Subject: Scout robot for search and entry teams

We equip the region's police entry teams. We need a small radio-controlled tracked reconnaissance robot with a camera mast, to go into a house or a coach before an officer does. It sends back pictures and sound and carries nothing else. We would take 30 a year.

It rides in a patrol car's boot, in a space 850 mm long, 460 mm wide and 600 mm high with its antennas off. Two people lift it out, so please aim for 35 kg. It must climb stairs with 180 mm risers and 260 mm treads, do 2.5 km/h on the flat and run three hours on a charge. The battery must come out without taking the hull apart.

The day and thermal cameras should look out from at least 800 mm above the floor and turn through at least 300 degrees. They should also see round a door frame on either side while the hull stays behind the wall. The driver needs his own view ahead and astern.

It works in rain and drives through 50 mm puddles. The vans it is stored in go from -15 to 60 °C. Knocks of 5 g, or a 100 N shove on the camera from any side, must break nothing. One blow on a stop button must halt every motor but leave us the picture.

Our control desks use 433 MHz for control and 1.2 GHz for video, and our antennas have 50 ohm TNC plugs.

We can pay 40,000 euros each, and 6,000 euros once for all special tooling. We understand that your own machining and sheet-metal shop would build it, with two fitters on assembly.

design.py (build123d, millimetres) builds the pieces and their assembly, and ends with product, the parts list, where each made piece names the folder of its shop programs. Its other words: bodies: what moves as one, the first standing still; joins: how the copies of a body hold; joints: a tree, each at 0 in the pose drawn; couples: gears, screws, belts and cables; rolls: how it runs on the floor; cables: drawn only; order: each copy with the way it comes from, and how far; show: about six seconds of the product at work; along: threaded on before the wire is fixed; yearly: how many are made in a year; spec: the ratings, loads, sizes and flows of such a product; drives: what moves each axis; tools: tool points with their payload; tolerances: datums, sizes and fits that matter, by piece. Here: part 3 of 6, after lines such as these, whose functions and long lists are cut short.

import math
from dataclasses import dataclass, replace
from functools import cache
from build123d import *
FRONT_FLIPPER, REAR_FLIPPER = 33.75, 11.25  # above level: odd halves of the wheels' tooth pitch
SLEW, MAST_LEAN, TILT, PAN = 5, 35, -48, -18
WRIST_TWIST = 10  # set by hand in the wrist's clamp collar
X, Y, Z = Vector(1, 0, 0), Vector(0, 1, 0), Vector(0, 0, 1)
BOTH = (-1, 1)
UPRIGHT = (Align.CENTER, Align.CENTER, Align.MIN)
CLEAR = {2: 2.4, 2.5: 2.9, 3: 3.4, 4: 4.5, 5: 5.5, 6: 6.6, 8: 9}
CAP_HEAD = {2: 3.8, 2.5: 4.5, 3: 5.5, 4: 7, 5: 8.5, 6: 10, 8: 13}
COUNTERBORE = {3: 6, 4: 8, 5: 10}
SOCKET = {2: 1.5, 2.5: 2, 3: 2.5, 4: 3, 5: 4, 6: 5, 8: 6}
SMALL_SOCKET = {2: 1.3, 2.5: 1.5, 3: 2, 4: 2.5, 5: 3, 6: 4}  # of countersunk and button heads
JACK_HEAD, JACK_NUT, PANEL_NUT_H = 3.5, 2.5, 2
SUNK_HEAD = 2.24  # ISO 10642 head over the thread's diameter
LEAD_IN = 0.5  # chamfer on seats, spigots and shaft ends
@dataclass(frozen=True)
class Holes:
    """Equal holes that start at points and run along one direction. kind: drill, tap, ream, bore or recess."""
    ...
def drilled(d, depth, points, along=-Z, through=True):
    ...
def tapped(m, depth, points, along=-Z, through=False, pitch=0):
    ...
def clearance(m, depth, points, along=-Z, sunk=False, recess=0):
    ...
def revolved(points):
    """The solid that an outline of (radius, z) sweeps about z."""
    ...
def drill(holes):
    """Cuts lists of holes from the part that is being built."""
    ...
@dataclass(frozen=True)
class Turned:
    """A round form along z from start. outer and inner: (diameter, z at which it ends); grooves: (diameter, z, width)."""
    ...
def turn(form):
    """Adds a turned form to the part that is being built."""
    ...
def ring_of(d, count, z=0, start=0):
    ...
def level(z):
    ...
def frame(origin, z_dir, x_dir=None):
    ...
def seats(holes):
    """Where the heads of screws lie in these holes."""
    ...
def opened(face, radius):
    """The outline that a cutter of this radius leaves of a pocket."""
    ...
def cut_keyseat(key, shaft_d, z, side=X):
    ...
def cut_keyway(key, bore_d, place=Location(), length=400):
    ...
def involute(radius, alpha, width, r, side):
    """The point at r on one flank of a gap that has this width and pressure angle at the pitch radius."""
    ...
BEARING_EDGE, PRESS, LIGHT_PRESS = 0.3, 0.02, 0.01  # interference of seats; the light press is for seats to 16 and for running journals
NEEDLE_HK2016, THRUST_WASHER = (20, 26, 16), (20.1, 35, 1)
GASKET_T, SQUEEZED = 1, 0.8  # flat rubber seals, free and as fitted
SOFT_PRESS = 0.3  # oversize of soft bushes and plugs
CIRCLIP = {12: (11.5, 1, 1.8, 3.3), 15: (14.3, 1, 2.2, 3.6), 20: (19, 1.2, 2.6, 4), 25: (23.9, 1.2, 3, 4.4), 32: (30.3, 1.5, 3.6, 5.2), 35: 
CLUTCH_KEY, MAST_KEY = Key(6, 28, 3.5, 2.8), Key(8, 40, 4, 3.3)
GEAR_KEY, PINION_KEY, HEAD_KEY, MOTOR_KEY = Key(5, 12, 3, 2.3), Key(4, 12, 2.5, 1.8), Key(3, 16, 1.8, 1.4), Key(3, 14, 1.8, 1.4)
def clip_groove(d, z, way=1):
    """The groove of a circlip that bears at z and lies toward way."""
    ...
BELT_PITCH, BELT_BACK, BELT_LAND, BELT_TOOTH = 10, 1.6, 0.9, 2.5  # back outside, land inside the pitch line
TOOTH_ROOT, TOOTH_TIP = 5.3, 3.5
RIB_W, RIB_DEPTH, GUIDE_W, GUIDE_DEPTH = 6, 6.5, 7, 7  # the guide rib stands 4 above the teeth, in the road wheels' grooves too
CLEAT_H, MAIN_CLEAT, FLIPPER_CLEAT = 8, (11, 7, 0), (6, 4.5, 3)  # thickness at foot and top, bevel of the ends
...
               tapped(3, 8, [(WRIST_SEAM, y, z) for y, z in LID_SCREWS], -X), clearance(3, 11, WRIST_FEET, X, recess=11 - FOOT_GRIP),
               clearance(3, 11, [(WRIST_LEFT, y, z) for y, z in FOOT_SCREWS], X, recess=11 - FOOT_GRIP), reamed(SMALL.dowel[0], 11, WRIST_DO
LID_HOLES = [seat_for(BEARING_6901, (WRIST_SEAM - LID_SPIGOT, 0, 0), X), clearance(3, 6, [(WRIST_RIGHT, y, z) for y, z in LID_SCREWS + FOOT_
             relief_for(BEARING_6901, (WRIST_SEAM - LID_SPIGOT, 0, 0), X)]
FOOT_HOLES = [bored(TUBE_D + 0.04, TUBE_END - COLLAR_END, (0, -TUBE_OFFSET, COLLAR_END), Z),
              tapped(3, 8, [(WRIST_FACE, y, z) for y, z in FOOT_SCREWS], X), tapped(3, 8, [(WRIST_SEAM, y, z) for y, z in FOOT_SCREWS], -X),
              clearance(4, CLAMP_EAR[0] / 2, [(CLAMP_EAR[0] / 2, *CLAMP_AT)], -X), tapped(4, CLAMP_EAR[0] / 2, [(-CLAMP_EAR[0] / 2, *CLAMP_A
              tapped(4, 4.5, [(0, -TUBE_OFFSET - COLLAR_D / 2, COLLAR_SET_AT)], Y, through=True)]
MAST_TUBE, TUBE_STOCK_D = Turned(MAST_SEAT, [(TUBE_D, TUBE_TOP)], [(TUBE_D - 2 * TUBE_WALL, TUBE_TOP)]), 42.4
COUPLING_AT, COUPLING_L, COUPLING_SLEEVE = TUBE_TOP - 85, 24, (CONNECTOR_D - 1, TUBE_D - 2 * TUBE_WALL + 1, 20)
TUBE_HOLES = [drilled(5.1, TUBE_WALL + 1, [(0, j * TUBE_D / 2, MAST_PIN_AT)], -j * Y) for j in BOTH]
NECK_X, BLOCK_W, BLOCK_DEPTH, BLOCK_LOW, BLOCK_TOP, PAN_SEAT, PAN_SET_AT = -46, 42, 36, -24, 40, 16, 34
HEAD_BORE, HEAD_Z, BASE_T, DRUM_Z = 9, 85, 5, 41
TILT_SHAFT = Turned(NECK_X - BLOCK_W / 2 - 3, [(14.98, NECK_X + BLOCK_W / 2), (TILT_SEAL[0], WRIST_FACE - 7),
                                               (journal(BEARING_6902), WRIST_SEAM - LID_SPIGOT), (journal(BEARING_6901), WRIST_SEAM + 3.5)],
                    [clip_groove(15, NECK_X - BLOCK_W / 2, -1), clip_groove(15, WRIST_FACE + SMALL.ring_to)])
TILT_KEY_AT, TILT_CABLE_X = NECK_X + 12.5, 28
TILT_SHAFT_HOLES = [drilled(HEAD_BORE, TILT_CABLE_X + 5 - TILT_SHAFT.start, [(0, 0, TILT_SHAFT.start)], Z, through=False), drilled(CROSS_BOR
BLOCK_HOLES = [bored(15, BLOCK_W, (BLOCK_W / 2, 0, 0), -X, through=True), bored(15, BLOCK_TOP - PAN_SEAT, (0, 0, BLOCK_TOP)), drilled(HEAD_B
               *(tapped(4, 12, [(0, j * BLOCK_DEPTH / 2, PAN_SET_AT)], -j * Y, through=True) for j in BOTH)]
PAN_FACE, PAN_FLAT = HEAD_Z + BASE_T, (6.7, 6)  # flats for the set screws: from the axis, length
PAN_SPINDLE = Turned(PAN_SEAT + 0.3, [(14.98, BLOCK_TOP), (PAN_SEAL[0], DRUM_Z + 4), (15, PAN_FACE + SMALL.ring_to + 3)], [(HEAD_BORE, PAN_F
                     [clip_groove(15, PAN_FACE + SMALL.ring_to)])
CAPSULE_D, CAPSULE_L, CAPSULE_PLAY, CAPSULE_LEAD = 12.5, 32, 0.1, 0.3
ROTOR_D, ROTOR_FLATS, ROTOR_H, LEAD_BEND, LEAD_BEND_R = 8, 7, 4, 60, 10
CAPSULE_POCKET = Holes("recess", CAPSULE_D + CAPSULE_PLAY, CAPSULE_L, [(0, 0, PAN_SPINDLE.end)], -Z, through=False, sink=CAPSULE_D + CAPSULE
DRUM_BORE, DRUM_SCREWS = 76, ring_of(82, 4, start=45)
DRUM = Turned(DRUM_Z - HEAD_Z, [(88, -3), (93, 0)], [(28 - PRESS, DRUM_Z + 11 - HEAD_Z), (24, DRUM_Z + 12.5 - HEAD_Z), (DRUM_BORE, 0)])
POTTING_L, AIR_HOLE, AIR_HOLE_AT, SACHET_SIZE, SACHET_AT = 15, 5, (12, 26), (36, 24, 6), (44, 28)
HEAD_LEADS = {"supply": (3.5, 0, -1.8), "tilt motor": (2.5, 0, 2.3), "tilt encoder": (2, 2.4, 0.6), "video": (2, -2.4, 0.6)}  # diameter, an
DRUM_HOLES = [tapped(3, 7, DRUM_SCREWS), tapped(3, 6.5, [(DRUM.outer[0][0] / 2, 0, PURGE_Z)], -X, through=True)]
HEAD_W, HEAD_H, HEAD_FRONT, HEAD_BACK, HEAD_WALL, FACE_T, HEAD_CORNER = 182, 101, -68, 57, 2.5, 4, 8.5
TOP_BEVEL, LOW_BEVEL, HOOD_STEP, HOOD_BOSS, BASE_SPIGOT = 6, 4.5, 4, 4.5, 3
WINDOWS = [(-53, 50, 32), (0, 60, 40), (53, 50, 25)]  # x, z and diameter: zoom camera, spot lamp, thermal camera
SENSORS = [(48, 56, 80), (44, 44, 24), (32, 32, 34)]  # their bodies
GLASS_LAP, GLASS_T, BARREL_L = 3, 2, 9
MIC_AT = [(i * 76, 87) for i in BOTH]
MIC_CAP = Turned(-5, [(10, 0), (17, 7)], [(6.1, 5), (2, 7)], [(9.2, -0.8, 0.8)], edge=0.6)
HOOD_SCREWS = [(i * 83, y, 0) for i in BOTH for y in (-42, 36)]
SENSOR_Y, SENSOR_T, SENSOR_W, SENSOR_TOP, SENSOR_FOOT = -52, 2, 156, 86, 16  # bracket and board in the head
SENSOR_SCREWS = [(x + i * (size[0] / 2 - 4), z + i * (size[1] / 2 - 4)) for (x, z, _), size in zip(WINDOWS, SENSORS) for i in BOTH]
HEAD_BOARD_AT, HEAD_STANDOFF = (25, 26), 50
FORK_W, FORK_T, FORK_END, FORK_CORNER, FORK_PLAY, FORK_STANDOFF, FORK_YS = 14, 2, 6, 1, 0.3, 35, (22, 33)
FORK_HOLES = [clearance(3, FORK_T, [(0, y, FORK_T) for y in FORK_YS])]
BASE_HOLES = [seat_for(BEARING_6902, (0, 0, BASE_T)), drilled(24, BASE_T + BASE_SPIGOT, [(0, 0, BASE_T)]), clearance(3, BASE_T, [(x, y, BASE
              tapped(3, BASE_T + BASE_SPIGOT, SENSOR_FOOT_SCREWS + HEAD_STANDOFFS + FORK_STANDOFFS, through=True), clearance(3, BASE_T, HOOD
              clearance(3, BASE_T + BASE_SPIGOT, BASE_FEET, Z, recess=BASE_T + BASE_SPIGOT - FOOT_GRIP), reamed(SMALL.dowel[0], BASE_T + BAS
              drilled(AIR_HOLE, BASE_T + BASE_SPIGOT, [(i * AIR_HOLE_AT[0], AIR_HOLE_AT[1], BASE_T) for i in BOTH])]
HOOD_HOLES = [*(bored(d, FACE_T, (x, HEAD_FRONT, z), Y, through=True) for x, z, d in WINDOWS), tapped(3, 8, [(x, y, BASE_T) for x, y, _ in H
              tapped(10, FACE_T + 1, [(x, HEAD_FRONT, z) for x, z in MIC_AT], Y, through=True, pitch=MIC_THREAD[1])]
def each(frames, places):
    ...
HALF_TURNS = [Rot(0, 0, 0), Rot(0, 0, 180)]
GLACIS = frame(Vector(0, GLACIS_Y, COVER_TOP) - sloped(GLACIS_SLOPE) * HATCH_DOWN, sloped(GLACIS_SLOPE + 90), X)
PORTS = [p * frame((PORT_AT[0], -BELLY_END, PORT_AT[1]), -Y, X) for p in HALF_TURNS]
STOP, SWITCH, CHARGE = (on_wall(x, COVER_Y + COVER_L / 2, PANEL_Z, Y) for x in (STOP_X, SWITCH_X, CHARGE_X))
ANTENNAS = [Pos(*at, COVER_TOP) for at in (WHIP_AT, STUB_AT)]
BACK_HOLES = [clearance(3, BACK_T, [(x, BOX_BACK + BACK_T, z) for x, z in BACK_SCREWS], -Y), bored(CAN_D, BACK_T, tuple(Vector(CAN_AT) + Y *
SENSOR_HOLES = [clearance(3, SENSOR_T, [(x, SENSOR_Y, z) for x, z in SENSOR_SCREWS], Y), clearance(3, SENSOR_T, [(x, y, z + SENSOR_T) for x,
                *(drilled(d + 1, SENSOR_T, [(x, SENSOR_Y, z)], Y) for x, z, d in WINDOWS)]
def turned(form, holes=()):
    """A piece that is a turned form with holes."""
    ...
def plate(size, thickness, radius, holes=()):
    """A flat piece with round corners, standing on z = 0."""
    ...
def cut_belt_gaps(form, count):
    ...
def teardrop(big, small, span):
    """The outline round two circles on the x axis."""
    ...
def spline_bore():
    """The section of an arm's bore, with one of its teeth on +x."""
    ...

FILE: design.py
@cache
def make_flipper_arm():
    flanks = teardrop(WHEEL_R - ARM_FLANK, TIP_R - ARM_FLANK, FLIPPER_LENGTH)
    with BuildSketch() as body:
        add(flanks)
        Circle(ARM_BODY_R, mode=Mode.SUBTRACT)
        Rectangle(2 * ARM_BODY_END, 2 * ARM_ROOT_R, mode=Mode.INTERSECT)
        fillet(body.vertices(), ARM_WALL)
    with BuildSketch() as hollow:
        add(teardrop(WHEEL_R - ARM_FLANK - ARM_WALL, TIP_R - ARM_FLANK - ARM_WALL, FLIPPER_LENGTH))
        Circle(ARM_BODY_R + ARM_WALL, mode=Mode.SUBTRACT)
        Rectangle(2 * ARM_HOLLOW_END, 2 * ARM_ROOT_R, mode=Mode.INTERSECT)
        with Locations((CHANNEL_START - ARM_WEB, 0)):
            Rectangle(FLIPPER_LENGTH, CHANNEL_W + 2 * ARM_WEB, align=(Align.MIN, Align.CENTER), mode=Mode.SUBTRACT)
        for j, holes in zip(BOTH, FLANK_HOLES):
            with Locations(holes.points[:2]):
                SlotOverall(2 * STRIP_BOSS[1], STRIP_BOSS[0], rotation=90 - j * RUN_LEAN, mode=Mode.SUBTRACT)
    with BuildSketch() as bays:
        Circle(ARM_BOW[0])
        Circle(ARM_BOSS_D / 2, mode=Mode.SUBTRACT)
        for angle in ARM_RIB_ANGLES:
            Rectangle(ARM_ROOT_R, ARM_RIB_W, angle, align=(Align.MIN, Align.CENTER), mode=Mode.SUBTRACT)
        fillet(bays.vertices(), ARM_BLEND)
    with BuildSketch() as fan:
        add(flanks)
        for j, angle in zip(BOTH, ARM_RIB_ANGLES[::2]):
            split(bisect_by=Plane((0, 0, 0), z_dir=X.rotate(Axis.Z, angle - 90 * j)).offset(-ARM_RIB_W / 2))
        Circle(ARM_BOSS_D / 2)
        fillet(fan.vertices().group_by(SortBy.DISTANCE)[0], ARM_BLEND)
        add(bays.faces().sort_by(Axis.X)[1:], mode=Mode.SUBTRACT)
    with BuildPart() as arm:
        with BuildSketch(level(ARM_PLATE)):
            add(teardrop(ARM_ROOT_R, ARM_TIP_R, FLIPPER_LENGTH))
        extrude(amount=ARM_OUT - ARM_PLATE)
        for z, radius in ((ARM_NECK, ARM_NECK_R), (ARM_RIB_IN, ARM_BOW[1])):
            with BuildSketch(level(z)):
                add(fan.sketch)
                Circle(radius, mode=Mode.INTERSECT)
            extrude(amount=ARM_PLATE - z)
        with Locations(ARM_WINDOWS):
            Cylinder(ARM_WINDOW / 2, ARM_OUT, align=UPRIGHT, mode=Mode.SUBTRACT)
        with BuildSketch(level(ARM_IN)):
            add(body.sketch)
            Circle(ARM_BOSS_D / 2)
        extrude(amount=ARM_PLATE - ARM_IN)
        extrude(Pos(0, 0, ARM_IN) * opened(hollow.face(), ARM_CORNER), ARM_OUT - ARM_SKIN - ARM_IN, dir=Z, mode=Mode.SUBTRACT)
        with BuildSketch(level(ARM_IN)):
            with Locations((CHANNEL_START, 0)):
                RectangleRounded(FLIPPER_LENGTH, CHANNEL_W, ARM_CORNER, align=(Align.MIN, Align.CENTER))
        extrude(amount=CHANNEL_FLOOR - ARM_IN, mode=Mode.SUBTRACT)
        with BuildSketch(level(CHANNEL_FLOOR)):
            with Locations((CHANNEL_POCKET_AT, 0)):
                RectangleRounded(CHANNEL_POCKET_L, CHANNEL_W, ARM_BLEND)
        extrude(amount=ARM_OUT - ARM_SKIN - CHANNEL_FLOOR, mode=Mode.SUBTRACT)
        with BuildSketch(level(ARM_OUT)):
            with Locations([(x, 0) for x in (*SLIDE_SCREWS, FLIPPER_LENGTH)]):
                SlotCenterToCenter(2 * SLIDE_TRAVEL, CLEAR[5])
        extrude(amount=ARM_IN - ARM_OUT, mode=Mode.SUBTRACT)
        with BuildSketch(level(ARM_OUT)):
            with Locations((sum(SLIDE_SCREWS) / 2, 0)):
                SlotCenterToCenter(SLIDE_SCREWS[1] - SLIDE_SCREWS[0] + 2 * SLIDE_TRAVEL, COUNTERBORE[5])
        extrude(amount=-SLIDE_RECESS, mode=Mode.SUBTRACT)
        drill(ARM_HOLES + FLANK_HOLES)
        extrude(spline_bore(), ARM_OUT, both=True, mode=Mode.SUBTRACT)
    return arm.part


@cache
def make_slide_strip():
    with BuildPart() as strip:
        Box(*STRIP_SIZE, align=UPRIGHT)
        chamfer(strip.edges().filter_by(Axis.Y).group_by(Axis.Z)[-1], STRIP_LEAD)
        with Locations((0, 0, STRIP_FLOOR)):
            Box(STRIP_SIZE[0], *STRIP_GROOVE, align=UPRIGHT, mode=Mode.SUBTRACT)
        drill(STRIP_HOLES)
    return strip.part


@cache
def make_tip_slide():
    width = CHANNEL_W - 0.2
    with BuildPart() as slide:
        with BuildSketch(level(SLIDE_IN)):
            with Locations((SLIDE_START, 0)):
                Rectangle(FLIPPER_LENGTH - SLIDE_START, width, align=(Align.MIN, Align.CENTER))
            with Locations((FLIPPER_LENGTH, 0)):
                Circle(width / 2)
        extrude(amount=SLIDE_CHEEK - SLIDE_IN)
        with Locations((SLIDE_START, 0, SLIDE_IN)):
            Box(SLIDE_STEP - SLIDE_START, width, CHANNEL_FLOOR - SLIDE_IN, align=(Align.MIN, Align.CENTER, Align.MIN))
        with Locations((FLIPPER_LENGTH, 0, SLIDE_IN)):
            Cylinder(TIP_AXLE.outer[-1][0] / 2, TIP_AXLE.start - SLIDE_IN, align=UPRIGHT)
        drill(SLIDE_HOLES)
    return slide.part


@cache
def make_tip_pulley():
    with BuildPart() as pulley:
        turn(TIP_PULLEY)
        cut_belt_gaps(TIP_PULLEY, TIP_TEETH)
    return pulley.part


@cache
def make_tip_spacer():
    return turned(TIP_SPACER)

@cache
def make_tip_axle():
    return turned(TIP_AXLE, TIP_AXLE_HOLES)


@cache
def make_end_cap():
    return turned(END_CAP, END_CAP_HOLES)


@cache
def make_flipper_shaft():
    with BuildPart() as space:
        with BuildSketch(frame((SPLINE_ROOT, 0, SHAFT_HALF), X, Z)):
            SlotCenterToCenter(2 * (SHAFT_HALF - SPLINE_AT), SPLINE_FLOOR)
        extrude(amount=SPLINE_W, taper=-SPLINE_FLANK)
    with BuildPart() as shaft:
        add(revolved([(0, 0), (SHAFT_GROUND_D / 2, 0), *SHAFT_END, (0, SHAFT_HALF)]))
        with PolarLocations(0, SPLINE_COUNT):
            add(space.part, mode=Mode.SUBTRACT)
        mirror(about=Plane.XY)
        cut_keyseat(CLUTCH_KEY, SHAFT_D, SHAFT_KEY_AT)
        drill(SHAFT_HOLES)
    return shaft.part


# ---------------------------------------------------------------- worm drives
def worm_carrier(drive):
    low, high, end = drive.centres - drive.block, drive.centres + drive.block, drive.far + drive.far_t
    top = [(end, drive.centres + drive.far_half), (drive.far, drive.centres + drive.far_half), (drive.knee, high)] if drive.far_half < drive.block else [(end, high)]
    with BuildPart() as carrier:
        with BuildSketch():
            Polygon((drive.flange, low), (end, low), *top, (drive.flange, high), align=None)
            Circle(drive.hub_r, mode=Mode.SUBTRACT)
        extrude(amount=drive.base)
        for x, thickness, half in ((drive.flange, -drive.near - drive.flange, drive.block), (drive.far, drive.far_t, drive.far_half)):
            with Locations((x, drive.centres)):
                Box(thickness, 2 * half, 2 * drive.block, align=(Align.MIN, Align.CENTER, Align.MIN))
        drill(drive.carrier_holes)
    return carrier.part


def worm(drive):
    """One right-hand start, with a groove on +x at z = 0."""
    flank, root, over = math.tan(math.radians(20)), drive.root_d / 2, drive.worm_d / 2 + drive.teeth.module + 0.2
    edge = [(r, drive.lead / 4 + (r - drive.worm_d / 2) * flank) for r in (root, over)]
    turns = math.ceil(drive.thread / drive.lead)
    with BuildPart() as groove:
        with BuildSketch(Plane.XZ):
            Polygon(*[(r, -z) for r, z in edge], *edge[::-1], align=None)
        with BuildLine():
            Helix(drive.lead, drive.lead, drive.worm_d / 2)
        sweep(is_frenet=True)
    with BuildPart() as screw:
        turn(drive.worm)
        for k in range(-turns, turns):
            add(Pos(0, 0, k * drive.lead) * groove.part, mode=Mode.SUBTRACT)
        drill(drive.worm_holes)
        if not drive.set_screw:
            cut_keyway(MOTOR_KEY, drive.motor.shaft, Pos(0, 0, drive.worm.start), 2 * WORM_KEYWAY)
    return screw.part


def worm_gap(drive, z):
    """The gap in the slice of a wheel at z from its middle: the worm's thread is a rack there, thinner, shifted and leaning."""
    teeth, slope = drive.teeth, math.tan(math.radians(20))
    reach, swing = math.hypot(drive.worm_d / 2, z), math.atan2(z, drive.worm_d / 2)
    width = drive.lead / 2 - (2 * reach - drive.worm_d) * slope + teeth.backlash
    root, tip = drive.centres - math.sqrt((drive.worm_d / 2 + 1.25 * teeth.module) ** 2 - z ** 2), drive.wheel_d / 2 + 0.3 * teeth.module
    lean = teeth.module / 2 * math.sin(swing) / reach
    left, right = ([involute(teeth.radius, math.atan(slope * math.cos(swing) + side * lean), width, r, side) for r in (root, (root + tip) / 2, tip)] for side in BOTH)
    edges = [Edge.make_line(left[0], right[0]), Edge.make_three_point_arc(*right), Edge.make_line(right[2], left[2]), Edge.make_three_point_arc(*left[::-1])]
    return Pos(0, 0, drive.block + z) * Wire(edges).rotate(Axis.Z, math.degrees(swing) / teeth.count)


def cut_throat(drive):
    """Hollows a wheel's rim round its worm, and cuts the gaps that a hob of the worm's form leaves."""
    with Locations((0, 0, drive.block)):
        Torus(drive.centres, drive.centres - drive.teeth.tip_d / 2, mode=Mode.SUBTRACT)
    gap = Solid.make_loft([worm_gap(drive, k * (drive.face + 0.6) / 6) for k in range(-3, 4)])
    add([gap.rotate(Axis.Z, 360 * k / drive.teeth.count) for k in range(drive.teeth.count)], mode=Mode.SUBTRACT)


def motor_plate(drive):
    return plate((2 * drive.block,) * 2, drive.plate_t, 1, drive.plate_holes)


@cache
def make_large_carrier():
    return worm_carrier(BIG)


@cache
def make_small_carrier():
    return worm_carrier(SMALL)


@cache
def make_large_worm():
    return worm(BIG)


@cache
def make_small_worm():
    return worm(SMALL)


@cache
def make_large_motor_plate():
    return motor_plate(BIG)


@cache
def make_small_motor_plate():
    return motor_plate(SMALL)


@cache
def make_large_worm_wheel():
    (low, high), rim, waist = WHEEL_FACES, BIG.wheel_d / 2, (CONE_D - CONE_TAPER * BIG.face / 2) / 2
    with BuildPart() as wheel:
        add(revolved([(CONE_D / 2, low), (rim, low), (rim, high), (CONE_D / 2, high), (waist, BIG.block)]))
        cut_throat(BIG)
    return wheel.part


@cache
def make_tolerance_ring():
    bore, outside, length = TOLERANCE_RING
    with BuildPart() as band:
        Cylinder((outside + PRESS) / 2, length, align=UPRIGHT)
        Hole((bore - PRESS) / 2)
        Box(outside, TOLERANCE_RING_GAP, length, align=(Align.MIN, Align.CENTER, Align.MIN), mode=Mode.SUBTRACT)
    return band.part


@cache
def make_small_worm_wheel():
    with BuildPart() as wheel:
        turn(HEAD_WHEEL)
        cut_throat(SMALL)
    return wheel.part


@cache
def make_clutch_hub():
    with BuildPart() as hub:
        turn(CLUTCH_HUB)
        with Locations([(0, j * CLUTCH_FLATS, BIG.block) for j in BOTH]):
            Box(CLUTCH_FLATS, CLUTCH_FLATS, CLUTCH_HUB.end, align=UPRIGHT, mode=Mode.SUBTRACT)
        cut_keyway(CLUTCH_KEY, SHAFT_D)
        drill(CLUTCH_HOLES)
    return hub.part


@cache
def make_pressure_ring():
    with BuildPart() as ring:
        turn(PRESSURE_RING)
        with BuildSketch():
            Circle(CLUTCH_BORE / 2)
            Rectangle(CLUTCH_BORE, CLUTCH_FLATS + FLATS_PLAY, mode=Mode.INTERSECT)
        extrude(amount=PRESSURE_RING.end, mode=Mode.SUBTRACT)
    return ring.part


# ---------------------------------------------------------------- slew and shoulder
def make_slew_plate():
    left, right, front, back = SLEW_PLATE
    with BuildPart() as base:
        with BuildSketch():
            with Locations((left, front)):
                RectangleRounded(right - left, back - front, 8, align=(Align.MIN, Align.MIN))
        extrude(amount=SLEW_T)
        drill(SLEW_HOLES)
    return base.part


@cache
def make_pillar():
    return turned(PILLAR, PILLAR_HOLES)


def make_post():
    with BuildPart() as post:
        with BuildSketch(level(SLEW_T)):
            RectangleRounded(POST_W, POST_W, POST_R)
        extrude(amount=POST_TOP - SLEW_T)
        Cylinder(POST_SPIGOT / 2 - 0.02, SLEW_T, align=UPRIGHT)
        chamfer(post.edges().group_by(Axis.Z)[0], LEAD_IN)
        drill(POST_HOLES)
    return post.part


def make_slew_shaft():
    with BuildPart() as shaft:
        turn(SLEW_SHAFT)
        cut_keyseat(CLUTCH_KEY, SHAFT_D, -CLUTCH_KEY_AT)
        drill(SLEW_SHAFT_HOLES)
    return shaft.part


def box_section(front, floor, top_r, low_r=0, past=0):
    """The shoulder's outline or its room, seen along x."""
    with BuildSketch() as section:
        with Locations((front, floor)):
            Rectangle(BOX_BACK + past - front, BOX_H - 2 * floor, align=(Align.MIN, Align.MIN))
        fillet(section.vertices().group_by(Axis.X)[0].sort_by(Axis.Y)[-1], top_r)
        if low_r:
            fillet(section.vertices().group_by(Axis.X)[0].sort_by(Axis.Y)[0], low_r)
    return section.sketch


def make_shoulder_housing():
    with BuildPart() as housing:
        extrude(Plane.YZ.offset(BOX_SEAM) * box_section(BOX_FRONT, 0, BOX_R), BOX_HALF - BOX_SEAM)
        room = box_section(BOX_FRONT + BOX_SKIN, BOX_FLOOR, BOX_R - BOX_SKIN, BOX_CORNER, past=1)
        extrude(Plane.YZ.offset(BOX_SEAM) * room, BOX_FACE - BOX_SEAM, mode=Mode.SUBTRACT)
        turn(Turned(-NECK_SPIGOT, [(NECK_BORE - 0.04, 1)]))
        drill(BOX_HOLES + SPIGOT_HOLES)
    return housing.part


def make_shoulder_cap():
    with BuildPart() as cap:
        extrude(Plane.YZ.offset(-BOX_HALF) * box_section(BOX_FRONT, 0, BOX_R), BOX_HALF + BOX_SEAM)
        split(bisect_by=Plane((-BOX_HALF, BOX_FRONT + BOX_BEVEL, 0), z_dir=X + Y))
        room = box_section(CAP_FRONT, BOX_FLOOR, BOX_CORNER, BOX_CORNER, past=1)
        extrude(Plane.YZ.offset(BOX_SKIN - BOX_HALF) * room, BOX_HALF, mode=Mode.SUBTRACT)
        with BuildSketch(Plane.YZ.offset(-BOX_HALF)):
            with Locations((0, SHOULDER_Z)):
                Circle(CAP_BOSS_D / 2)
        extrude(amount=BOX_HALF + CAP_BEARING_X)
        with BuildSketch(Plane.YZ.offset(BOX_SEAM)):
            with Locations(CAP_DOWELS[1]):
                SlotOverall(CAP_SLOT_L, CAP_SLOT_W, rotation=90)
        extrude(amount=-CAP_SLOT_DEPTH, mode=Mode.SUBTRACT)
        chamfer(cap.faces().sort_by(Axis.X)[-1].inner_wires().edges(), CAP_SLOT_LEAD)
        drill(CAP_HOLES + BREATHER_HOLES)
    return cap.part


def make_shoulder_back():
    with BuildPart() as back:
        with Locations((0, BOX_BACK, 0)):
            Box(2 * BOX_HALF, BACK_T, BOX_H, align=(Align.CENTER, Align.MIN, Align.MIN))
        drill(BACK_HOLES)
    return back.part


def make_motor_can():
    return turned(MOTOR_CAN)


def make_shoulder_shaft():
    with BuildPart() as shaft:
        turn(SHOULDER_SHAFT)
        for seat in SHOULDER_KEYS:
            cut_keyseat(*seat)
        drill(SHOULDER_SHAFT_HOLES)
    return shaft.part


def make_mast_hub():
    with BuildPart() as hub:
        with BuildSketch(Plane.YZ):
            Circle(MAST_HUB_W / 2)
            Rectangle(MAST_HUB_W, MAST_SQUARE, align=(Align.CENTER, Align.MIN))
        extrude(amount=MAST_HUB_W / 2, both=True)
        Cylinder(MAST_SOCKET_D / 2, MAST_SOCKET, align=UPRIGHT)
        with BuildSketch(Plane.XZ.offset(-PINCH_SEAT)):
            with Locations([(x, 2 * z) for x, _, z in PINCH_SCREWS]):
                SlotCenterToCenter(-2 * PINCH_Z, COUNTERBORE[5], rotation=90)
        extrude(amount=-MAST_HUB_W, mode=Mode.SUBTRACT)
        drill(MAST_HUB_HOLES + PINCH_HOLES)
        cut_keyway(MAST_KEY, MAST_BORE, frame((0, 0, 0), X, Y))
        Box(MAST_HUB_W, PINCH_SLIT, MAST_HUB_W, align=(Align.CENTER, Align.CENTER, Align.MAX), mode=Mode.SUBTRACT)
    return hub.part


def make_mast_tube():
    with BuildPart() as tube:
        turn(MAST_TUBE)
        drill(TUBE_HOLES)
    return tube.part


# ---------------------------------------------------------------- wrist, neck and head
def wrist_section(radius, base):
    with BuildSketch() as section:
        Circle(radius)
        Rectangle(2 * radius, -base, align=(Align.CENTER, Align.MAX))
    return section.sketch


def make_wrist_body():
    with BuildSketch() as room:
        add(wrist_section(WRIST_R - WRIST_WALL, 2 * WRIST_BASE))
        with Locations(LID_SCREWS):
            Circle(WRIST_BOSS, mode=Mode.SUBTRACT)
    with BuildPart() as body:
        extrude(Plane.YZ.offset(WRIST_LEFT) * wrist_section(WRIST_R, WRIST_BASE), WRIST_SEAM - WRIST_LEFT)
        fillet(body.edges().group_by(Axis.X)[0].sort_by(Axis.Z)[1:], WRIST_EDGE)
        extrude(Plane.YZ.offset(WRIST_FACE) * opened(room.face(), WRIST_CORNER), WRIST_SEAM - WRIST_FACE, dir=X, mode=Mode.SUBTRACT)
        drill(WRIST_HOLES)
    return body.part


def make_wrist_lid():
    with BuildPart() as lid:
        extrude(Plane.YZ.offset(WRIST_SEAM) * wrist_section(WRIST_R, WRIST_BASE), WRIST_RIGHT - WRIST_SEAM)
        fillet(lid.edges().group_by(Axis.X)[-1].sort_by(Axis.Z)[1:], WRIST_EDGE)
        with BuildSketch(Plane.YZ.offset(WRIST_SEAM)):
            Circle(LID_BOSS_D / 2)
        extrude(amount=-LID_SPIGOT)
        drill(LID_HOLES)
    return lid.part


def make_wrist_foot():
    with BuildPart() as foot:
        with Locations((WRIST_FACE, 0, WRIST_BASE)):
            Box(WRIST_SEAM - WRIST_FACE, 2 * (WRIST_R - WRIST_WALL) - 0.1, FOOT_T, align=(Align.MIN, Align.CENTER, Align.MIN))
        with Locations((0, -TUBE_OFFSET, COLLAR_END)):
            Cylinder(COLLAR_D / 2, WRIST_BASE - COLLAR_END, align=UPRIGHT)
            Box(CLAMP_EAR[0], EAR_END + TUBE_OFFSET, CLAMP_EAR[1], align=(Align.CENTER, Align.MIN, Align.MIN))
            Cylinder(TUBE_D / 2 - TUBE_WALL, -COLLAR_END, align=UPRIGHT, mode=Mode.SUBTRACT)
            Box(CLAMP_SLIT, COLLAR_D, CLAMP_EAR[1], align=(Align.CENTER, Align.MIN, Align.MIN), mode=Mode.SUBTRACT)
            with Locations((0, 0, CLAMP_EAR[1])):
                Box(2 * COLLAR_D, COLLAR_D, CLAMP_RELIEF, align=(Align.CENTER, Align.MIN, Align.MIN), mode=Mode.SUBTRACT)
        with Locations((0, -TUBE_OFFSET, COLLAR_GROOVE[1])):
            Cylinder(COLLAR_GROOVE[0] / 2, COLLAR_GROOVE[2], align=UPRIGHT, mode=Mode.SUBTRACT)
        drill(FOOT_HOLES)
    return foot.part


def make_tilt_shaft():
    with BuildPart() as shaft:
        turn(TILT_SHAFT)
        cut_keyseat(HEAD_KEY, SMALL.shaft_d, TILT_KEY_AT)
        drill(TILT_SHAFT_HOLES)
    return shaft.part


def make_neck_block():
    with BuildPart() as block:
        with BuildSketch(level(BLOCK_LOW)):
            RectangleRounded(BLOCK_W, BLOCK_DEPTH, 2)
        extrude(amount=BLOCK_TOP - BLOCK_LOW)
        drill(BLOCK_HOLES)
        cut_keyway(HEAD_KEY, SMALL.shaft_d, frame((0, 0, 0), X, -Z))
    return block.part


def make_pan_spindle():
    with BuildPart() as spindle:
        turn(PAN_SPINDLE)
        with Locations([(0, j * (PAN_FLAT[0] + 1), PAN_SET_AT) for j in BOTH]):
            Box(SMALL.shaft_d, 2, PAN_FLAT[1], mode=Mode.SUBTRACT)
        drill([CAPSULE_POCKET])
    return spindle.part


def make_drum():
    return turned(DRUM, DRUM_HOLES)


def head_plan(inset=0, front=0):
    with BuildSketch() as plan:
        with Locations((0, HEAD_FRONT + front)):
            Rectangle(HEAD_W - 2 * inset, HEAD_BACK - HEAD_FRONT - front - (HEAD_WALL if inset else 0), align=(Align.CENTER, Align.MIN))
    return plan.sketch


def make_head_base():
    with BuildPart() as base:
        extrude(head_plan(), BASE_T)
        chamfer(base.edges().filter_by(Axis.Y).group_by(Axis.Z)[0], LOW_BEVEL)
        with Locations((0, 0, -BASE_SPIGOT)):
            Cylinder(DRUM_BORE / 2 - 0.02, BASE_SPIGOT, align=UPRIGHT)
        chamfer(base.edges().group_by(Axis.Z)[0], LEAD_IN)
        drill(BASE_HOLES)
    return base.part


def make_hood():
    ceiling = HEAD_H - HEAD_WALL
    with BuildPart() as hood:
        extrude(Pos(0, 0, BASE_T) * head_plan(), HEAD_H - BASE_T)
        chamfer(hood.edges().filter_by(Axis.Y).group_by(Axis.Z)[-1], TOP_BEVEL)
        for inset, top in ((HEAD_WALL, ceiling - HOOD_STEP), (HEAD_WALL + HOOD_STEP, ceiling)):
            with BuildSketch(mode=Mode.PRIVATE) as room:
                add(head_plan(inset, FACE_T))
                with Locations([(x + math.copysign(HOOD_BOSS, x), y) for x, y, _ in HOOD_SCREWS]):
                    SlotOverall(4 * HOOD_BOSS, 2 * HOOD_BOSS, mode=Mode.SUBTRACT)
            extrude(opened(room.face(), HEAD_CORNER), top, dir=Z, mode=Mode.SUBTRACT)
        drill(HOOD_HOLES)
    return hood.part


def make_sensor_bracket():
    y, z = SENSOR_Y + SENSOR_T / 2, BASE_T + SENSOR_T / 2
    with BuildPart() as bracket:
        with BuildSketch(Plane.YZ):
            with BuildLine():
                FilletPolyline((y, SENSOR_TOP), (y, z), (SENSOR_Y + SENSOR_FOOT, z), radius=1.5 * SENSOR_T)
            trace(line_width=SENSOR_T)
        extrude(amount=SENSOR_W / 2, both=True)
        drill(SENSOR_HOLES)
    return bracket.part


def make_rotor_fork():
    with BuildPart() as fork:
        with BuildSketch() as outline:
            with Locations((0, FORK_YS[-1] / 2)):
                Rectangle(FORK_W, FORK_YS[-1] + 2 * FORK_END)
            Rectangle(ROTOR_FLATS + FORK_PLAY, 2 * FORK_END, mode=Mode.SUBTRACT)
            fillet(outline.vertices(), FORK_CORNER)
        extrude(amount=FORK_T)
        drill(FORK_HOLES)
    return fork.part


@cache
def make_microphone_cap():
    return turned(MIC_CAP)


# ---------------------------------------------------------------- bought parts
def hexagon(across_flats, z0, z1, mode=Mode.ADD):
    with BuildSketch(level(z0)) as outline:
        RegularPolygon(across_flats / 2, 6, major_radius=False)
    extrude(outline.sketch, z1 - z0, mode=mode)


def shank(m, length):
    return [(0, -length), (0.4 * m, -length), (m / 2, 0.1 * m - length)]


@cache
def cap_screw(m, length):
    r = CAP_HEAD[m] / 2
    with BuildPart() as screw:
        add(revolved([*shank(m, length), (m / 2, 0), (r, 0), (r, 0.9 * m), (r - 0.1 * m, m), (0, m)]))
        hexagon(SOCKET[m], m / 2, m, Mode.SUBTRACT)
    return screw.part


@cache
def sunk_screw(m, length):
    r = SUNK_HEAD * m / 2
    with BuildPart() as screw:
        add(revolved([*shank(m, length), (m / 2, m / 2 - r), (r, 0), (0, 0)]))
        hexagon(SMALL_SOCKET[m], -0.44 * m, 0, Mode.SUBTRACT)
    return screw.part


@cache
def button_screw(m, length):
    r, height = 0.95 * m, 0.55 * m
    with BuildPart() as screw:
        with BuildSketch(Plane.XZ):
            with BuildLine():
                Polyline((0.4 * m, height), (0, height), *shank(m, length), (m / 2, 0), (r, 0), (r, 0.15 * height))
                RadiusArc((r, 0.15 * height), (0.4 * m, height), -r)
            make_face()
        revolve()
        hexagon(SMALL_SOCKET[m], 0.3 * height, height, Mode.SUBTRACT)
    return screw.part


@cache
def set_screw(m, length):
    with BuildPart() as screw:
        add(revolved([*shank(m, length), (m / 2, 0), (0, 0)]))
        hexagon(m / 2, -0.4 * length, 0, Mode.SUBTRACT)
    return screw.part


@cache
def jack_screw(length):
    with BuildPart() as screw:
        add(revolved([*shank(5, length), (2.5, 0), (0, 0)]))
        hexagon(8, 0, JACK_HEAD)
    return screw.part


@cache
def nut(d, across_flats, height):
    with BuildPart() as piece:
        hexagon(across_flats, 0, height)
        Hole(d / 2)
    return piece.part


@cache
def ring(bore, outside, width):
    with BuildPart() as piece:
        Cylinder(outside / 2, width, align=UPRIGHT)
        Hole(bore / 2)
    return piece.part

@cache
def inner_ring(bearing):
    bore, outside, width = bearing
    high = (bore + 0.32 * (outside - bore)) / 2
    return revolved([(bore / 2 + BEARING_EDGE, 0), (high, 0), (high, width), (bore / 2 + BEARING_EDGE, width), (bore / 2, width - BEARING_EDGE), (bore / 2, BEARING_EDGE)])


@cache
def outer_ring(bearing):
    """With its balls and shields, which lie 0.3 below its faces."""
    bore, outside, width = bearing
    low, high = (bore + 0.32 * (outside - bore)) / 2 + 0.03, (outside - 0.3 * (outside - bore)) / 2
    side = [(low, 0.3), (high, 0.3), (high, 0), (outside / 2 - BEARING_EDGE, 0), (outside / 2, BEARING_EDGE)]
    return revolved(side + [(r, width - z) for r, z in side[::-1]])


@cache
def lip_seal(size):
    low, high, width = size[0] / 2, size[1] / 2, size[2]
    return revolved([(low - 0.1, 1), (low + 0.8, 0.5), (low + 1.2, width - 1), (high - 1, width - 1), (high - 1, 0), (high, 0), (high, width), (low + 0.3, width)])


@cache
def circlip(shaft_d):
    groove, thickness, back, lug = CIRCLIP[shaft_d]
    r = groove / 2
    with BuildPart() as clip:
        with BuildSketch():
            with Locations((0, 0.2 * back)):
                Circle(r + 0.8 * back)
            Rectangle(2.9 * lug, r + lug, align=(Align.CENTER, Align.MAX))
            Circle(r + lug, mode=Mode.INTERSECT)
            Circle(r, mode=Mode.SUBTRACT)
            Rectangle(0.9 * lug, r + 2 * lug, align=(Align.CENTER, Align.MAX), mode=Mode.SUBTRACT)
            with Locations([(i * 0.95 * lug, -math.sqrt((r + lug / 2) ** 2 - (0.95 * lug) ** 2)) for i in BOTH]):
                Circle(lug / 4, mode=Mode.SUBTRACT)
        extrude(amount=thickness)
    return clip.part


@cache
def parallel_key(key):
    with BuildPart() as piece:
        with BuildSketch():
            SlotOverall(key.length, key.width)
        extrude(amount=key.height)
    return piece.part


@cache
def make_needle_cup():
    bore, outside, width = NEEDLE_HK2016
    return turned(Turned(0, [(outside, width)], [(bore + 0.8, 1), (outside - 2, width - 1), (bore + 0.8, width)], edge=0.3))


@cache
def make_needles():
    bore, outside, width = NEEDLE_HK2016
    return turned(Turned(1.1, [(outside - 2.04, width - 1.1)], [(bore + 0.02, width - 1.1)]))


@cache
def o_ring(bore, cord):
    return Solid.make_torus((bore + cord) / 2, cord / 2)


@cache
def disc_spring(size):
    low, high, t, fitted = size[0] / 2, size[1] / 2, *size[2:]
    return revolved([(low, fitted - t), (high - 2, 0), (high, 0), (high, t), (low + 2, fitted), (low, fitted)])


@cache
def make_lock_nut():
    bore, outside, height = NUT_KM6
    with BuildPart() as piece:
        turn(Turned(0, [(outside, height)], [(bore, height)]))
        with PolarLocations(outside / 2, 4):
            Box(4, 5, height, align=UPRIGHT, mode=Mode.SUBTRACT)
    return piece.part


def belt(big, small, span, width, teeth, cleats, cleat_size, phase):
    """A toothed belt with cleats and a guide rib, round pitch circles at x = 0 and x = span."""
    lean, (foot, top, bevel) = math.asin((big - small) / span), cleat_size
    arc, run = big * (math.pi / 2 + lean), span * math.cos(lean)
    length = 2 * (arc + run + small * (math.pi / 2 - lean))

    def at(s):
        """The place on the pitch line so far from its -x end, with x pointing outward."""
        side, s = (1, s) if s <= length / 2 else (-1, length - s)
        if s < arc:
            centre, radius, angle = Vector(0, 0), big, math.pi - s / big
        elif s < arc + run:
            part = (s - arc) / run
            centre, radius, angle = Vector(span * part, 0), big + (small - big) * part, math.pi / 2 - lean
        else:
            centre, radius, angle = Vector(span, 0), small, (length / 2 - s) / small
        return Pos(centre) * Rot(0, 0, side * math.degrees(angle)) * Pos(radius, 0)

    def band(outer, inner):
        return teardrop(big + outer, small + outer, span) - teardrop(big - inner, small - inner, span)

    places = [at(length * ((k + phase) / teeth % 1)) for k in range(teeth)]
    with BuildPart() as cleat:
        with BuildSketch():
            half = [(BELT_BACK + CLEAT_H, top / 2), (BELT_BACK / 2, foot / 2)]
            Polygon(*half, *[(x, -y) for x, y in half[::-1]], align=None)
        extrude(amount=width / 2, both=True)
        with BuildSketch(Plane.XZ):
            half = [(BELT_BACK + CLEAT_H, width / 2 - bevel), (BELT_BACK, width / 2), (0, width / 2)]
            Polygon(*half, *[(x, -y) for x, y in half[::-1]], align=None)
        extrude(amount=foot, both=True, mode=Mode.INTERSECT)
    with BuildPart() as loop:
        with BuildSketch():
            add(band(BELT_BACK, BELT_LAND))
            with Locations(places):
                half = [(0, TOOTH_ROOT / 2), (-BELT_LAND, TOOTH_ROOT / 2), (-BELT_LAND - BELT_TOOTH, TOOTH_TIP / 2)]
                Polygon(*half, *[(x, -y) for x, y in half[::-1]], align=None)
        extrude(amount=width / 2, both=True)
        with Locations(places[::teeth // cleats]):
            add(cleat.part)
        extrude(band(0, BELT_LAND + RIB_DEPTH), RIB_W / 2, both=True)
    return loop.part


@cache
def make_main_belt():
    return belt(WHEEL_R, WHEEL_R, 2 * AXLE_Y, MAIN_W, MAIN_TEETH, MAIN_CLEATS, MAIN_CLEAT, 0)


@cache
def make_flipper_belt():
    return belt(WHEEL_R, TIP_R, FLIPPER_LENGTH, FLIPPER_W, FLIPPER_TEETH, FLIPPER_CLEATS, FLIPPER_CLEAT, 2.5)


@cache
def make_track_motor():
    with BuildPart() as motor:
        turn(Turned(TRACK_MOTOR_END - TRACK_BRAKE[1], [(TRACK_BRAKE[0], TRACK_MOTOR_END), (TRACK_MOTOR[0], -TRACK_GEARBOX[1]), (TRACK_GEARBOX[0], 0), (TRACK_PILOT - 0.02, 3)]))
        drill([drilled(15.04, 15, [(0, 0, 3)]), TRACK_MOTOR_HOLES])
    return motor.part


@cache
def make_track_motor_shaft():
    with BuildPart() as shaft:
        turn(Turned(-12, [(15, PINION_SEAT), (11.99, PINION_SEAT + GEAR_W + 2.5)], (), [clip_groove(12, PINION_SEAT + GEAR_W)], edge=0.3))
        cut_keyseat(PINION_KEY, 12, PINION_SEAT + GEAR_W / 2)
    return shaft.part


def motor_holes(motor):
    return tapped(motor.screw, 2 * motor.screw, ring_of(motor.circle, 4, start=45))


@cache
def gear_motor(motor):
    form = Turned(-motor.length, [(motor.d - 2, -motor.gearbox - motor.can), (motor.d - 0.5, -motor.gearbox), (motor.d, 0), (motor.pilot, motor.pilot_h)], edge=0.3)
    return turned(form, [drilled(motor.shaft + 0.04, motor.pilot_h + motor.shaft, [(0, 0, motor.pilot_h)]), motor_holes(motor)])


@cache
def gear_motor_shaft(motor):
    with BuildPart() as shaft:
        turn(Turned(-motor.shaft, [(motor.shaft - 0.01, motor.reach)], edge=0.3))
        if motor.flat:
            with Locations((motor.flat - motor.shaft / 2, 0, 0.3 * motor.reach)):
                Box(motor.shaft, motor.shaft, motor.reach, align=(Align.MIN, Align.CENTER, Align.MIN), mode=Mode.SUBTRACT)
        else:
            cut_keyseat(MOTOR_KEY, motor.shaft, MOTOR_KEY_AT)
    return shaft.part


def worm_shim(drive):
    bore, outside, thickness = drive.shim
    return ring(bore, outside - 0.1, thickness)


def encoder_ring(drive):
    return ring(drive.shaft_d + 0.04, drive.ring_d, drive.ring_to - drive.ring_from)


def encoder_reader(drive):
    (left, y, top), (right, _, _) = drive.reader_screws
    width, face = 2.5 * drive.reader_screw, drive.ring_d / 2 + 0.5
    with BuildPart() as reader:
        with BuildSketch(level(top)):
            SlotCenterPoint(((left + right) / 2, y), (right, y), width)
        extrude(amount=READER_EAR)
        with Locations((0, face, top)):
            Box(drive.shaft_d, y + width - face, drive.ring_to - top, align=(Align.CENTER, Align.MIN, Align.MIN))
        Cylinder(face, drive.ring_to, align=UPRIGHT, mode=Mode.SUBTRACT)
        drill([clearance(drive.reader_screw, READER_EAR, drive.reader_screws, Z)])
    return reader.part


@cache
def make_large_reader():
    return encoder_reader(BIG)


@cache
def make_small_reader():
    return encoder_reader(SMALL)


def make_battery():
    with BuildPart() as pack:
        Box(*BATTERY_SIZE, align=UPRIGHT)
        fillet(pack.edges(), 3)
    return pack.part


@cache
def tray_unit(size):
    """A cased electronic unit with two ears."""
    with BuildPart() as unit:
        with BuildSketch():
            RectangleRounded(*size[:2], 2)
        extrude(amount=size[2])
        with BuildSketch():
            SlotOverall(size[1] + 4 * UNIT_EAR, 2 * UNIT_EAR, rotation=90)
        extrude(amount=UNIT_EAR_T)
        drill([clearance(3, UNIT_EAR_T, unit_screws(size, (0, 0), UNIT_EAR_T))])
    return unit.part


def make_contactor():
    with BuildPart() as contactor:
        add(tray_unit(CONTACTOR_SIZE))
        with Locations([(i * STUD_SPREAD, 0, CONTACTOR_SIZE[2]) for i in BOTH]):
            Cylinder(CONTACTOR_STUD[0] / 2, CONTACTOR_STUD[1], align=UPRIGHT)
    return contactor.part


def make_braking_resistor():
    with BuildPart() as resistor:
        Box(*RESISTOR_SIZE, align=UPRIGHT)
        chamfer(resistor.edges().filter_by(Axis.X).group_by(Axis.Z)[-1], RESISTOR_BEVEL)
        Box(RESISTOR_SIZE[0], *RESISTOR_FOOT, align=UPRIGHT)
        with Locations(frame((0, 0, RESISTOR_SIZE[2] / 2), X)):
            Cylinder(RESISTOR_STUD[0] / 2, RESISTOR_STUD[1])
        drill(RESISTOR_HOLES)
    return resistor.part


@cache
def make_clinch_nut():
    return turned(Turned(-0.9, [(CLINCH_HOLE, 0), (6.3, 1.5)], [(3, 1.5)], edge=0))


def edge_trim(x, y, length, width):
    """A rubber channel round a slot of the tray."""
    with BuildPart() as trim:
        for lap, low, high in ((TRIM_LAP, -TRIM_T, 0), (0, 0, TRAY_T), (TRIM_LAP, TRAY_T, TRAY_T + TRIM_T)):
            with BuildSketch(level(DECK_TOP + low)):
                with Locations((x, y)):
                    SlotOverall(length + 2 * lap, width + 2 * lap)
                    SlotOverall(length - 2 * TRIM_T, width - 2 * TRIM_T, mode=Mode.SUBTRACT)
            extrude(amount=high - low)
    return trim.part


@cache
def make_driving_camera():
    with BuildPart() as camera:
        Box(*CAMERA_SIZE, align=(Align.CENTER, Align.CENTER, Align.MAX))
        turn(Turned(0, [(PORT_LENS - 0.4, 5)]))
        drill([CAMERA_HOLES])
    return camera.part


def sensor_holes(k):
    x, z, _ = WINDOWS[k]
    return tapped(3, 5, [(u - x, v - z, 0) for u, v in SENSOR_SCREWS[2 * k:2 * k + 2]])


def sensor(k):
    """A camera or lamp of the head; its barrel looks along z."""
    with BuildPart() as unit:
        Box(*SENSORS[k], align=(Align.CENTER, Align.CENTER, Align.MAX))
        turn(Turned(0, [(WINDOWS[k][2], SENSOR_T + BARREL_L)]))
        drill([Holes("drill", WINDOWS[k][2] - 8, 3, [(0, 0, SENSOR_T + BARREL_L)], -Z, sink=WINDOWS[k][2] - 3), sensor_holes(k)])
    return unit.part


def disc(d, thickness):
    return turned(Turned(0, [(d, thickness)], edge=0.2))


def make_lamp():
    """MR16, with its rim in the housing's mouth."""
    rim = LAMP_HOUSING.inner[1][1]
    with BuildPart() as lamp:
        add(revolved([(0, LAMP_BASE), (6, LAMP_BASE), (10, 28), (21, rim - 4), (21.5, rim), (25, rim), (25, LAMP_HOUSING.end), (0, LAMP_HOUSING.end)]))
        with Locations(LAMP_PINS):
            Cylinder(LAMP_PIN_D / 2, LAMP_BASE - LAMP_PINS[0][2], align=UPRIGHT)
    return lamp.part


def make_lamp_socket():
    form = Turned(LAMP_HOUSING.inner[0][1], [(17, LAMP_BASE)])
    return turned(form, [drilled(LAMP_PIN_D, 7.5, [(x, y, LAMP_BASE) for x, y, _ in LAMP_PINS])])


def make_cover_seal():
    with BuildPart() as seal:
        with BuildSketch(level(RIM_TOP)):
            with Locations((0, COVER_Y)):
                RectangleRounded(RIM_W + 2 * SEAL_T, RIM_L + 2 * SEAL_T, RIM_R + RIM_T + SEAL_T)
                RectangleRounded(RIM_W, RIM_L, RIM_R + RIM_T, mode=Mode.SUBTRACT)
        extrude(amount=-SEAL_W)
    return seal.part


def make_stop_button():
    with BuildPart() as button:
        turn(Turned(-9.5, [(PANEL_THREAD, 0), (PANEL_SEAL[1], 5), (13, 13), (30, 27)], edge=0.3))
        fillet(button.edges().filter_by(GeomType.CIRCLE).group_by(Axis.Z)[-2], 1)
    return button.part


def make_stop_contacts():
    with BuildPart() as contacts:
        with Locations((0, 0, -9.5)):
            Box(20, 20, 18.5, align=(Align.CENTER, Align.CENTER, Align.MAX))
    return contacts.part


def make_main_switch():
    return turned(Turned(-28, [(14, -14), (PANEL_THREAD, 0), (PANEL_SEAL[1], 2), (12, 4)]))


def make_charge_socket():
    return turned(Turned(-12, [(10, -7.5), (PANEL_THREAD, -2.5), (PANEL_SEAL[1], 0), (PANEL_THREAD, CHARGE_L)]), [drilled(13.2, 10, [(0, 0, CHARGE_L)])])


@cache
def make_antenna_socket():
    with BuildPart() as socket:
        turn(Turned(-10, [(5, -2), (SOCKET_SEAL[1], 0), (SOCKET_D, SOCKET_L)], edge=0.3))
        with Locations((SOCKET_D / 2 - SOCKET_FLAT, 0, SQUEEZED)):
            Box(SOCKET_D, SOCKET_D, SOCKET_L, align=(Align.MIN, Align.CENTER, Align.MIN), mode=Mode.SUBTRACT)
    return socket.part


def antenna(d, top, rings=()):
    """An antenna's metal foot, which screws onto its socket."""
    form = Turned(SOCKET_H - COUPLING_GRIP, [COUPLING_NUT, (d, top - COVER_TOP)], grooves=[(COUPLING_NUT[0] - 1.5, z, 1) for z in rings])
    return turned(form, [drilled(SOCKET_D, COUPLING_GRIP, [(0, 0, form.start)], Z)])


def make_whip():
    return turned(Turned(WHIP_BASE - COVER_TOP, [(WHIP_D, WHIP_TOP - COVER_TOP)], edge=2))


def make_mast_socket():
    return turned(Turned(CONNECTOR_AT, [(CONNECTOR_D - 0.1, NECK_FLOOR), (CONNECTOR_NOSE, NECK_FLOOR + 6)]))


def make_mast_plug():
    return turned(Turned(-NECK_SPIGOT, [(CONNECTOR_D - 0.1, 0)], [(CONNECTOR_NOSE + 0.1, -NECK_SPIGOT / 2), (0, 0)]))


def make_wrist_socket():
    return turned(Turned(-COUPLING_L, [(CONNECTOR_D, 0), (CONNECTOR_NOSE, 6)]))


def make_wrist_plug():
    return turned(Turned(0, [(CONNECTOR_D, COUPLING_L)], [(CONNECTOR_NOSE, 7), (0, COUPLING_L)]))


@cache
def bush(hole, bore, length):
    """Lines the mouth of a hole that cables pass; its flange lies on z = 0."""
    return turned(Turned(-length, [(hole + SOFT_PRESS, 0), (hole + 3, 1)], [(bore, 1)], edge=0.3))


def make_slip_ring():
    """The case; its face is z = 0. Rings, brushes and bearings are inside it."""
    return turned(Turned(-CAPSULE_L, [(CAPSULE_D, 0)], edge=0.3), [drilled(ROTOR_D + 0.1, ROTOR_D, [(0, 0, 0)])])


def make_slip_ring_rotor():
    with BuildPart() as rotor:
        turn(Turned(-ROTOR_D, [(ROTOR_D, ROTOR_H)], edge=0.3))
        with Locations([(i * ROTOR_FLATS, 0) for i in BOTH]):
            Box(ROTOR_FLATS, ROTOR_D, ROTOR_H, align=UPRIGHT, mode=Mode.SUBTRACT)
    return rotor.part


def make_potting():
    """Fills the pan spindle round the fixed leads, from the slip ring down. It is free of silicone, which would foul the contacts."""
    with BuildPart() as plug:
        with BuildSketch():
            Circle(HEAD_BORE / 2)
            for d, x, y in HEAD_LEADS.values():
                with Locations((x, y)):
                    Circle(d / 2, mode=Mode.SUBTRACT)
        extrude(amount=-POTTING_L)
    return plug.part


@cache
def head_standoff(height):
    with BuildPart() as standoff:
        hexagon(5.5, 0, height)
        turn(Turned(-BASE_T, [(3, 0)], edge=0.3))
        drill([tapped(3, 6, [(0, 0, height)])])
    return standoff.part


# ---------------------------------------------------------------- where the pieces stand
def keyed(drive, shaft):
    """The place of a hub that sits in this drive and is keyed to this shaft."""
    return frame(drive.position, drive.z_axis.direction, shaft.x_axis.direction)


def worm_place(place, drive, wheel):
    angle = (place.inverse() * wheel).x_axis.direction
    return place * frame((0, drive.centres, drive.block), X, -Y) * Rot(0, 0, drive.teeth.count * math.degrees(math.atan2(angle.Y, angle.X)))


def plate_place(drive):
    return frame((drive.flange - drive.plate_t, drive.centres, drive.block), X, Y)


def ups(*heights):
    return [Pos(0, 0, z) for z in heights]


def hung(z):
    """For what lies below z, and bears there."""
    return frame((0, 0, z), -Z, X)


# The two sides are alike, half a turn apart. Corners: right front, right rear, left rear, left front; the odd ones drive.
SIDES = [p * frame((TUB_W / 2, 0, AXLE_Z), X, Y) for p in HALF_TURNS]
CORNERS = each(SIDES, [Pos(-AXLE_Y, 0) * Rot(0, 0, 180), Pos(AXLE_Y, 0)])
IDLERS, DRIVERS = CORNERS[::2], CORNERS[1::2]
TENSIONERS = [Pos(0, j * (AXLE_Y - TENSION_AT), AXLE_Z) * frame((0, 0, 0), X, Y) for j in BOTH]
ROAD_WHEELS = each(SIDES, [Pos(y, ROAD_Z) for y in ROAD_YS])
BRACKETS = each(DRIVERS, [Pos(0, PINION_Y, -SIDE_T - BRACKET_SIZE[2])])
PINIONS = each(BRACKETS, [Rot(0, 0, 180 / PINION_TEETH.count)])
ARMS = [p * Pos(0, 0, FLIPPER_AT) * Rot(0, 0, angle) for p, angle in zip(CORNERS, (-FRONT_FLIPPER, REAR_FLIPPER, -REAR_FLIPPER, FRONT_FLIPPER))]
TIPS, STRIPS = each(ARMS, [Pos(FLIPPER_LENGTH, 0)]), each(ARMS, FLANKS)
SHAFTS = each(ARMS[::2], ups(-TUB_W / 2 - FLIPPER_AT))
END_RAILS, DOOR = each(HALF_TURNS, [Pos(0, -END_RAIL_Y, TUB_TOP)]), hung(BATTERY_Z)
STRAPS, CAMERAS = [Pos(0, y, STRAP_Z) for y in RAIL_YS], each(PORTS, ups(-BELLY_T - SQUEEZED))
HATCH_FRAME = GLACIS * Pos(0, 0, -COVER_WALL - FRAME_T)
HATCH = GLACIS * Pos(0, 0, SQUEEZED - COVER_WALL)
ON_SEAL, UNDER_SEAL = ups(SQUEEZED, -COVER_WALL - SQUEEZED)
BACKINGS = [p * half * Pos(0, 0, -COVER_WALL - BACKING_T) for p, half in zip(ANTENNAS, HALF_TURNS)]
SOCKETS, STOP_SEAT = each(BACKINGS, ups(-SQUEEZED)), STOP * Pos(0, 0, GUARD_T)

POST = Pos(*SLEW_AT, SLEW_Z)
TURRET = POST * Rot(0, 0, SLEW)
BOX = TURRET * Pos(0, 0, NECK_TOP)
MAST = BOX * Pos(MAST_X, 0, SHOULDER_Z) * Rot(MAST_LEAN, 0, 0)
SHOULDER = MAST * frame((-MAST_X, 0, 0), X, -Z)
COUPLING = MAST * Pos(0, 0, COUPLING_AT)
WRIST = MAST * Pos(0, 0, MAST_L) * Rot(0, 0, WRIST_TWIST) * Pos(0, TUBE_OFFSET)
NECK = WRIST * Rot(TILT, 0, 0) * Pos(NECK_X, 0)
TILT_AXIS = NECK * frame((-NECK_X, 0, 0), X, -Z)
HEAD = NECK * Pos(0, 0, HEAD_Z) * Rot(0, 0, PAN)
CAPSULE, FORK = NECK * Pos(0, 0, PAN_SPINDLE.end), HEAD * Pos(0, 0, BASE_T + FORK_STANDOFF)
ROTOR = CAPSULE * Rot(0, 0, PAN)
EYES = [HEAD * frame((x, SENSOR_Y + SENSOR_T, z), -Y, X) for x, z, _ in WINDOWS]
PANES = each(EYES, ups(SENSOR_Y + SENSOR_T - HEAD_FRONT - FACE_T - GLASS_T))
MICS = [HEAD * frame((x, HEAD_FRONT, z), -Y) for x, z in MIC_AT]
JOINT_BOARDS = [Pos(*JOINT_AT, TRAY_TOP + STANDOFF_H), HEAD * Pos(*HEAD_BOARD_AT, BASE_T + HEAD_STANDOFF)]
POWER, CONTACTOR, RESISTOR = Pos(*POWER_AT, TRAY_TOP + STANDOFF_H), Pos(*CONTACTOR_AT, TRAY_TOP), Pos(*RESISTOR_AT, DECK_TOP)
NECK_SEATS = each([TURRET], [seats(h)[0] for h in SLEW_SHAFT_HOLES])
BUSHES = [SHOULDER * frame((-SHAFT_D / 2, 0, CABLE_IN_X), -X), TILT_AXIS * frame((-SMALL.shaft_d / 2, 0, TILT_CABLE_X), -X)]
LINERS = [SHOULDER * frame((-LINER_AT, 0, MAST_X), -X), TILT_AXIS * frame((-LINER_AT, 0, NECK_X), -X)]
GROMMETS = [BOX * frame((BOX_HALF, *LOOP_AT), X), SHOULDER * Pos(0, 0, SHOULDER_SHAFT.end)]

# Large worm drives: front flippers, rear flippers, slew, shoulder. Small ones: tilt, pan.
LARGE = [*each(SIDES, [frame((-AXLE_Y, 0, -SIDE_T), -Z, -X)]), POST * frame((0, 0, 0), -Z, Y), BOX * frame((BOX_FACE, 0, SHOULDER_Z), -X, -Y)]
LITTLE = [WRIST * frame((WRIST_FACE, 0, 0), X, Z), HEAD * frame((0, 0, BASE_T), Z, -X)]
CLUTCHES = [keyed(p, shaft) for p, shaft in zip(LARGE, (*SHAFTS, TURRET, SHOULDER))]
HEAD_WHEELS = [keyed(p, shaft) for p, shaft in zip(LITTLE, (TILT_AXIS, NECK))]
LARGE_WORMS = [worm_place(p, BIG, p) for p in LARGE]
LITTLE_WORMS = [worm_place(p, SMALL, wheel) for p, wheel in zip(LITTLE, HEAD_WHEELS)]
LARGE_MOTORS, LITTLE_MOTORS = each(LARGE, [plate_place(BIG)]), each(LITTLE, [plate_place(SMALL)])

INBOARD_BEARINGS, SPINDLE_BEARINGS = each(CORNERS, ups(INNER_BEARING_AT)), each(CORNERS, ups(OUTER_BEARING_AT))
NEEDLE_BEARINGS = each(CORNERS, ups(NEEDLE_AT)) + each(IDLERS, ups(INNER_NEEDLE_AT))
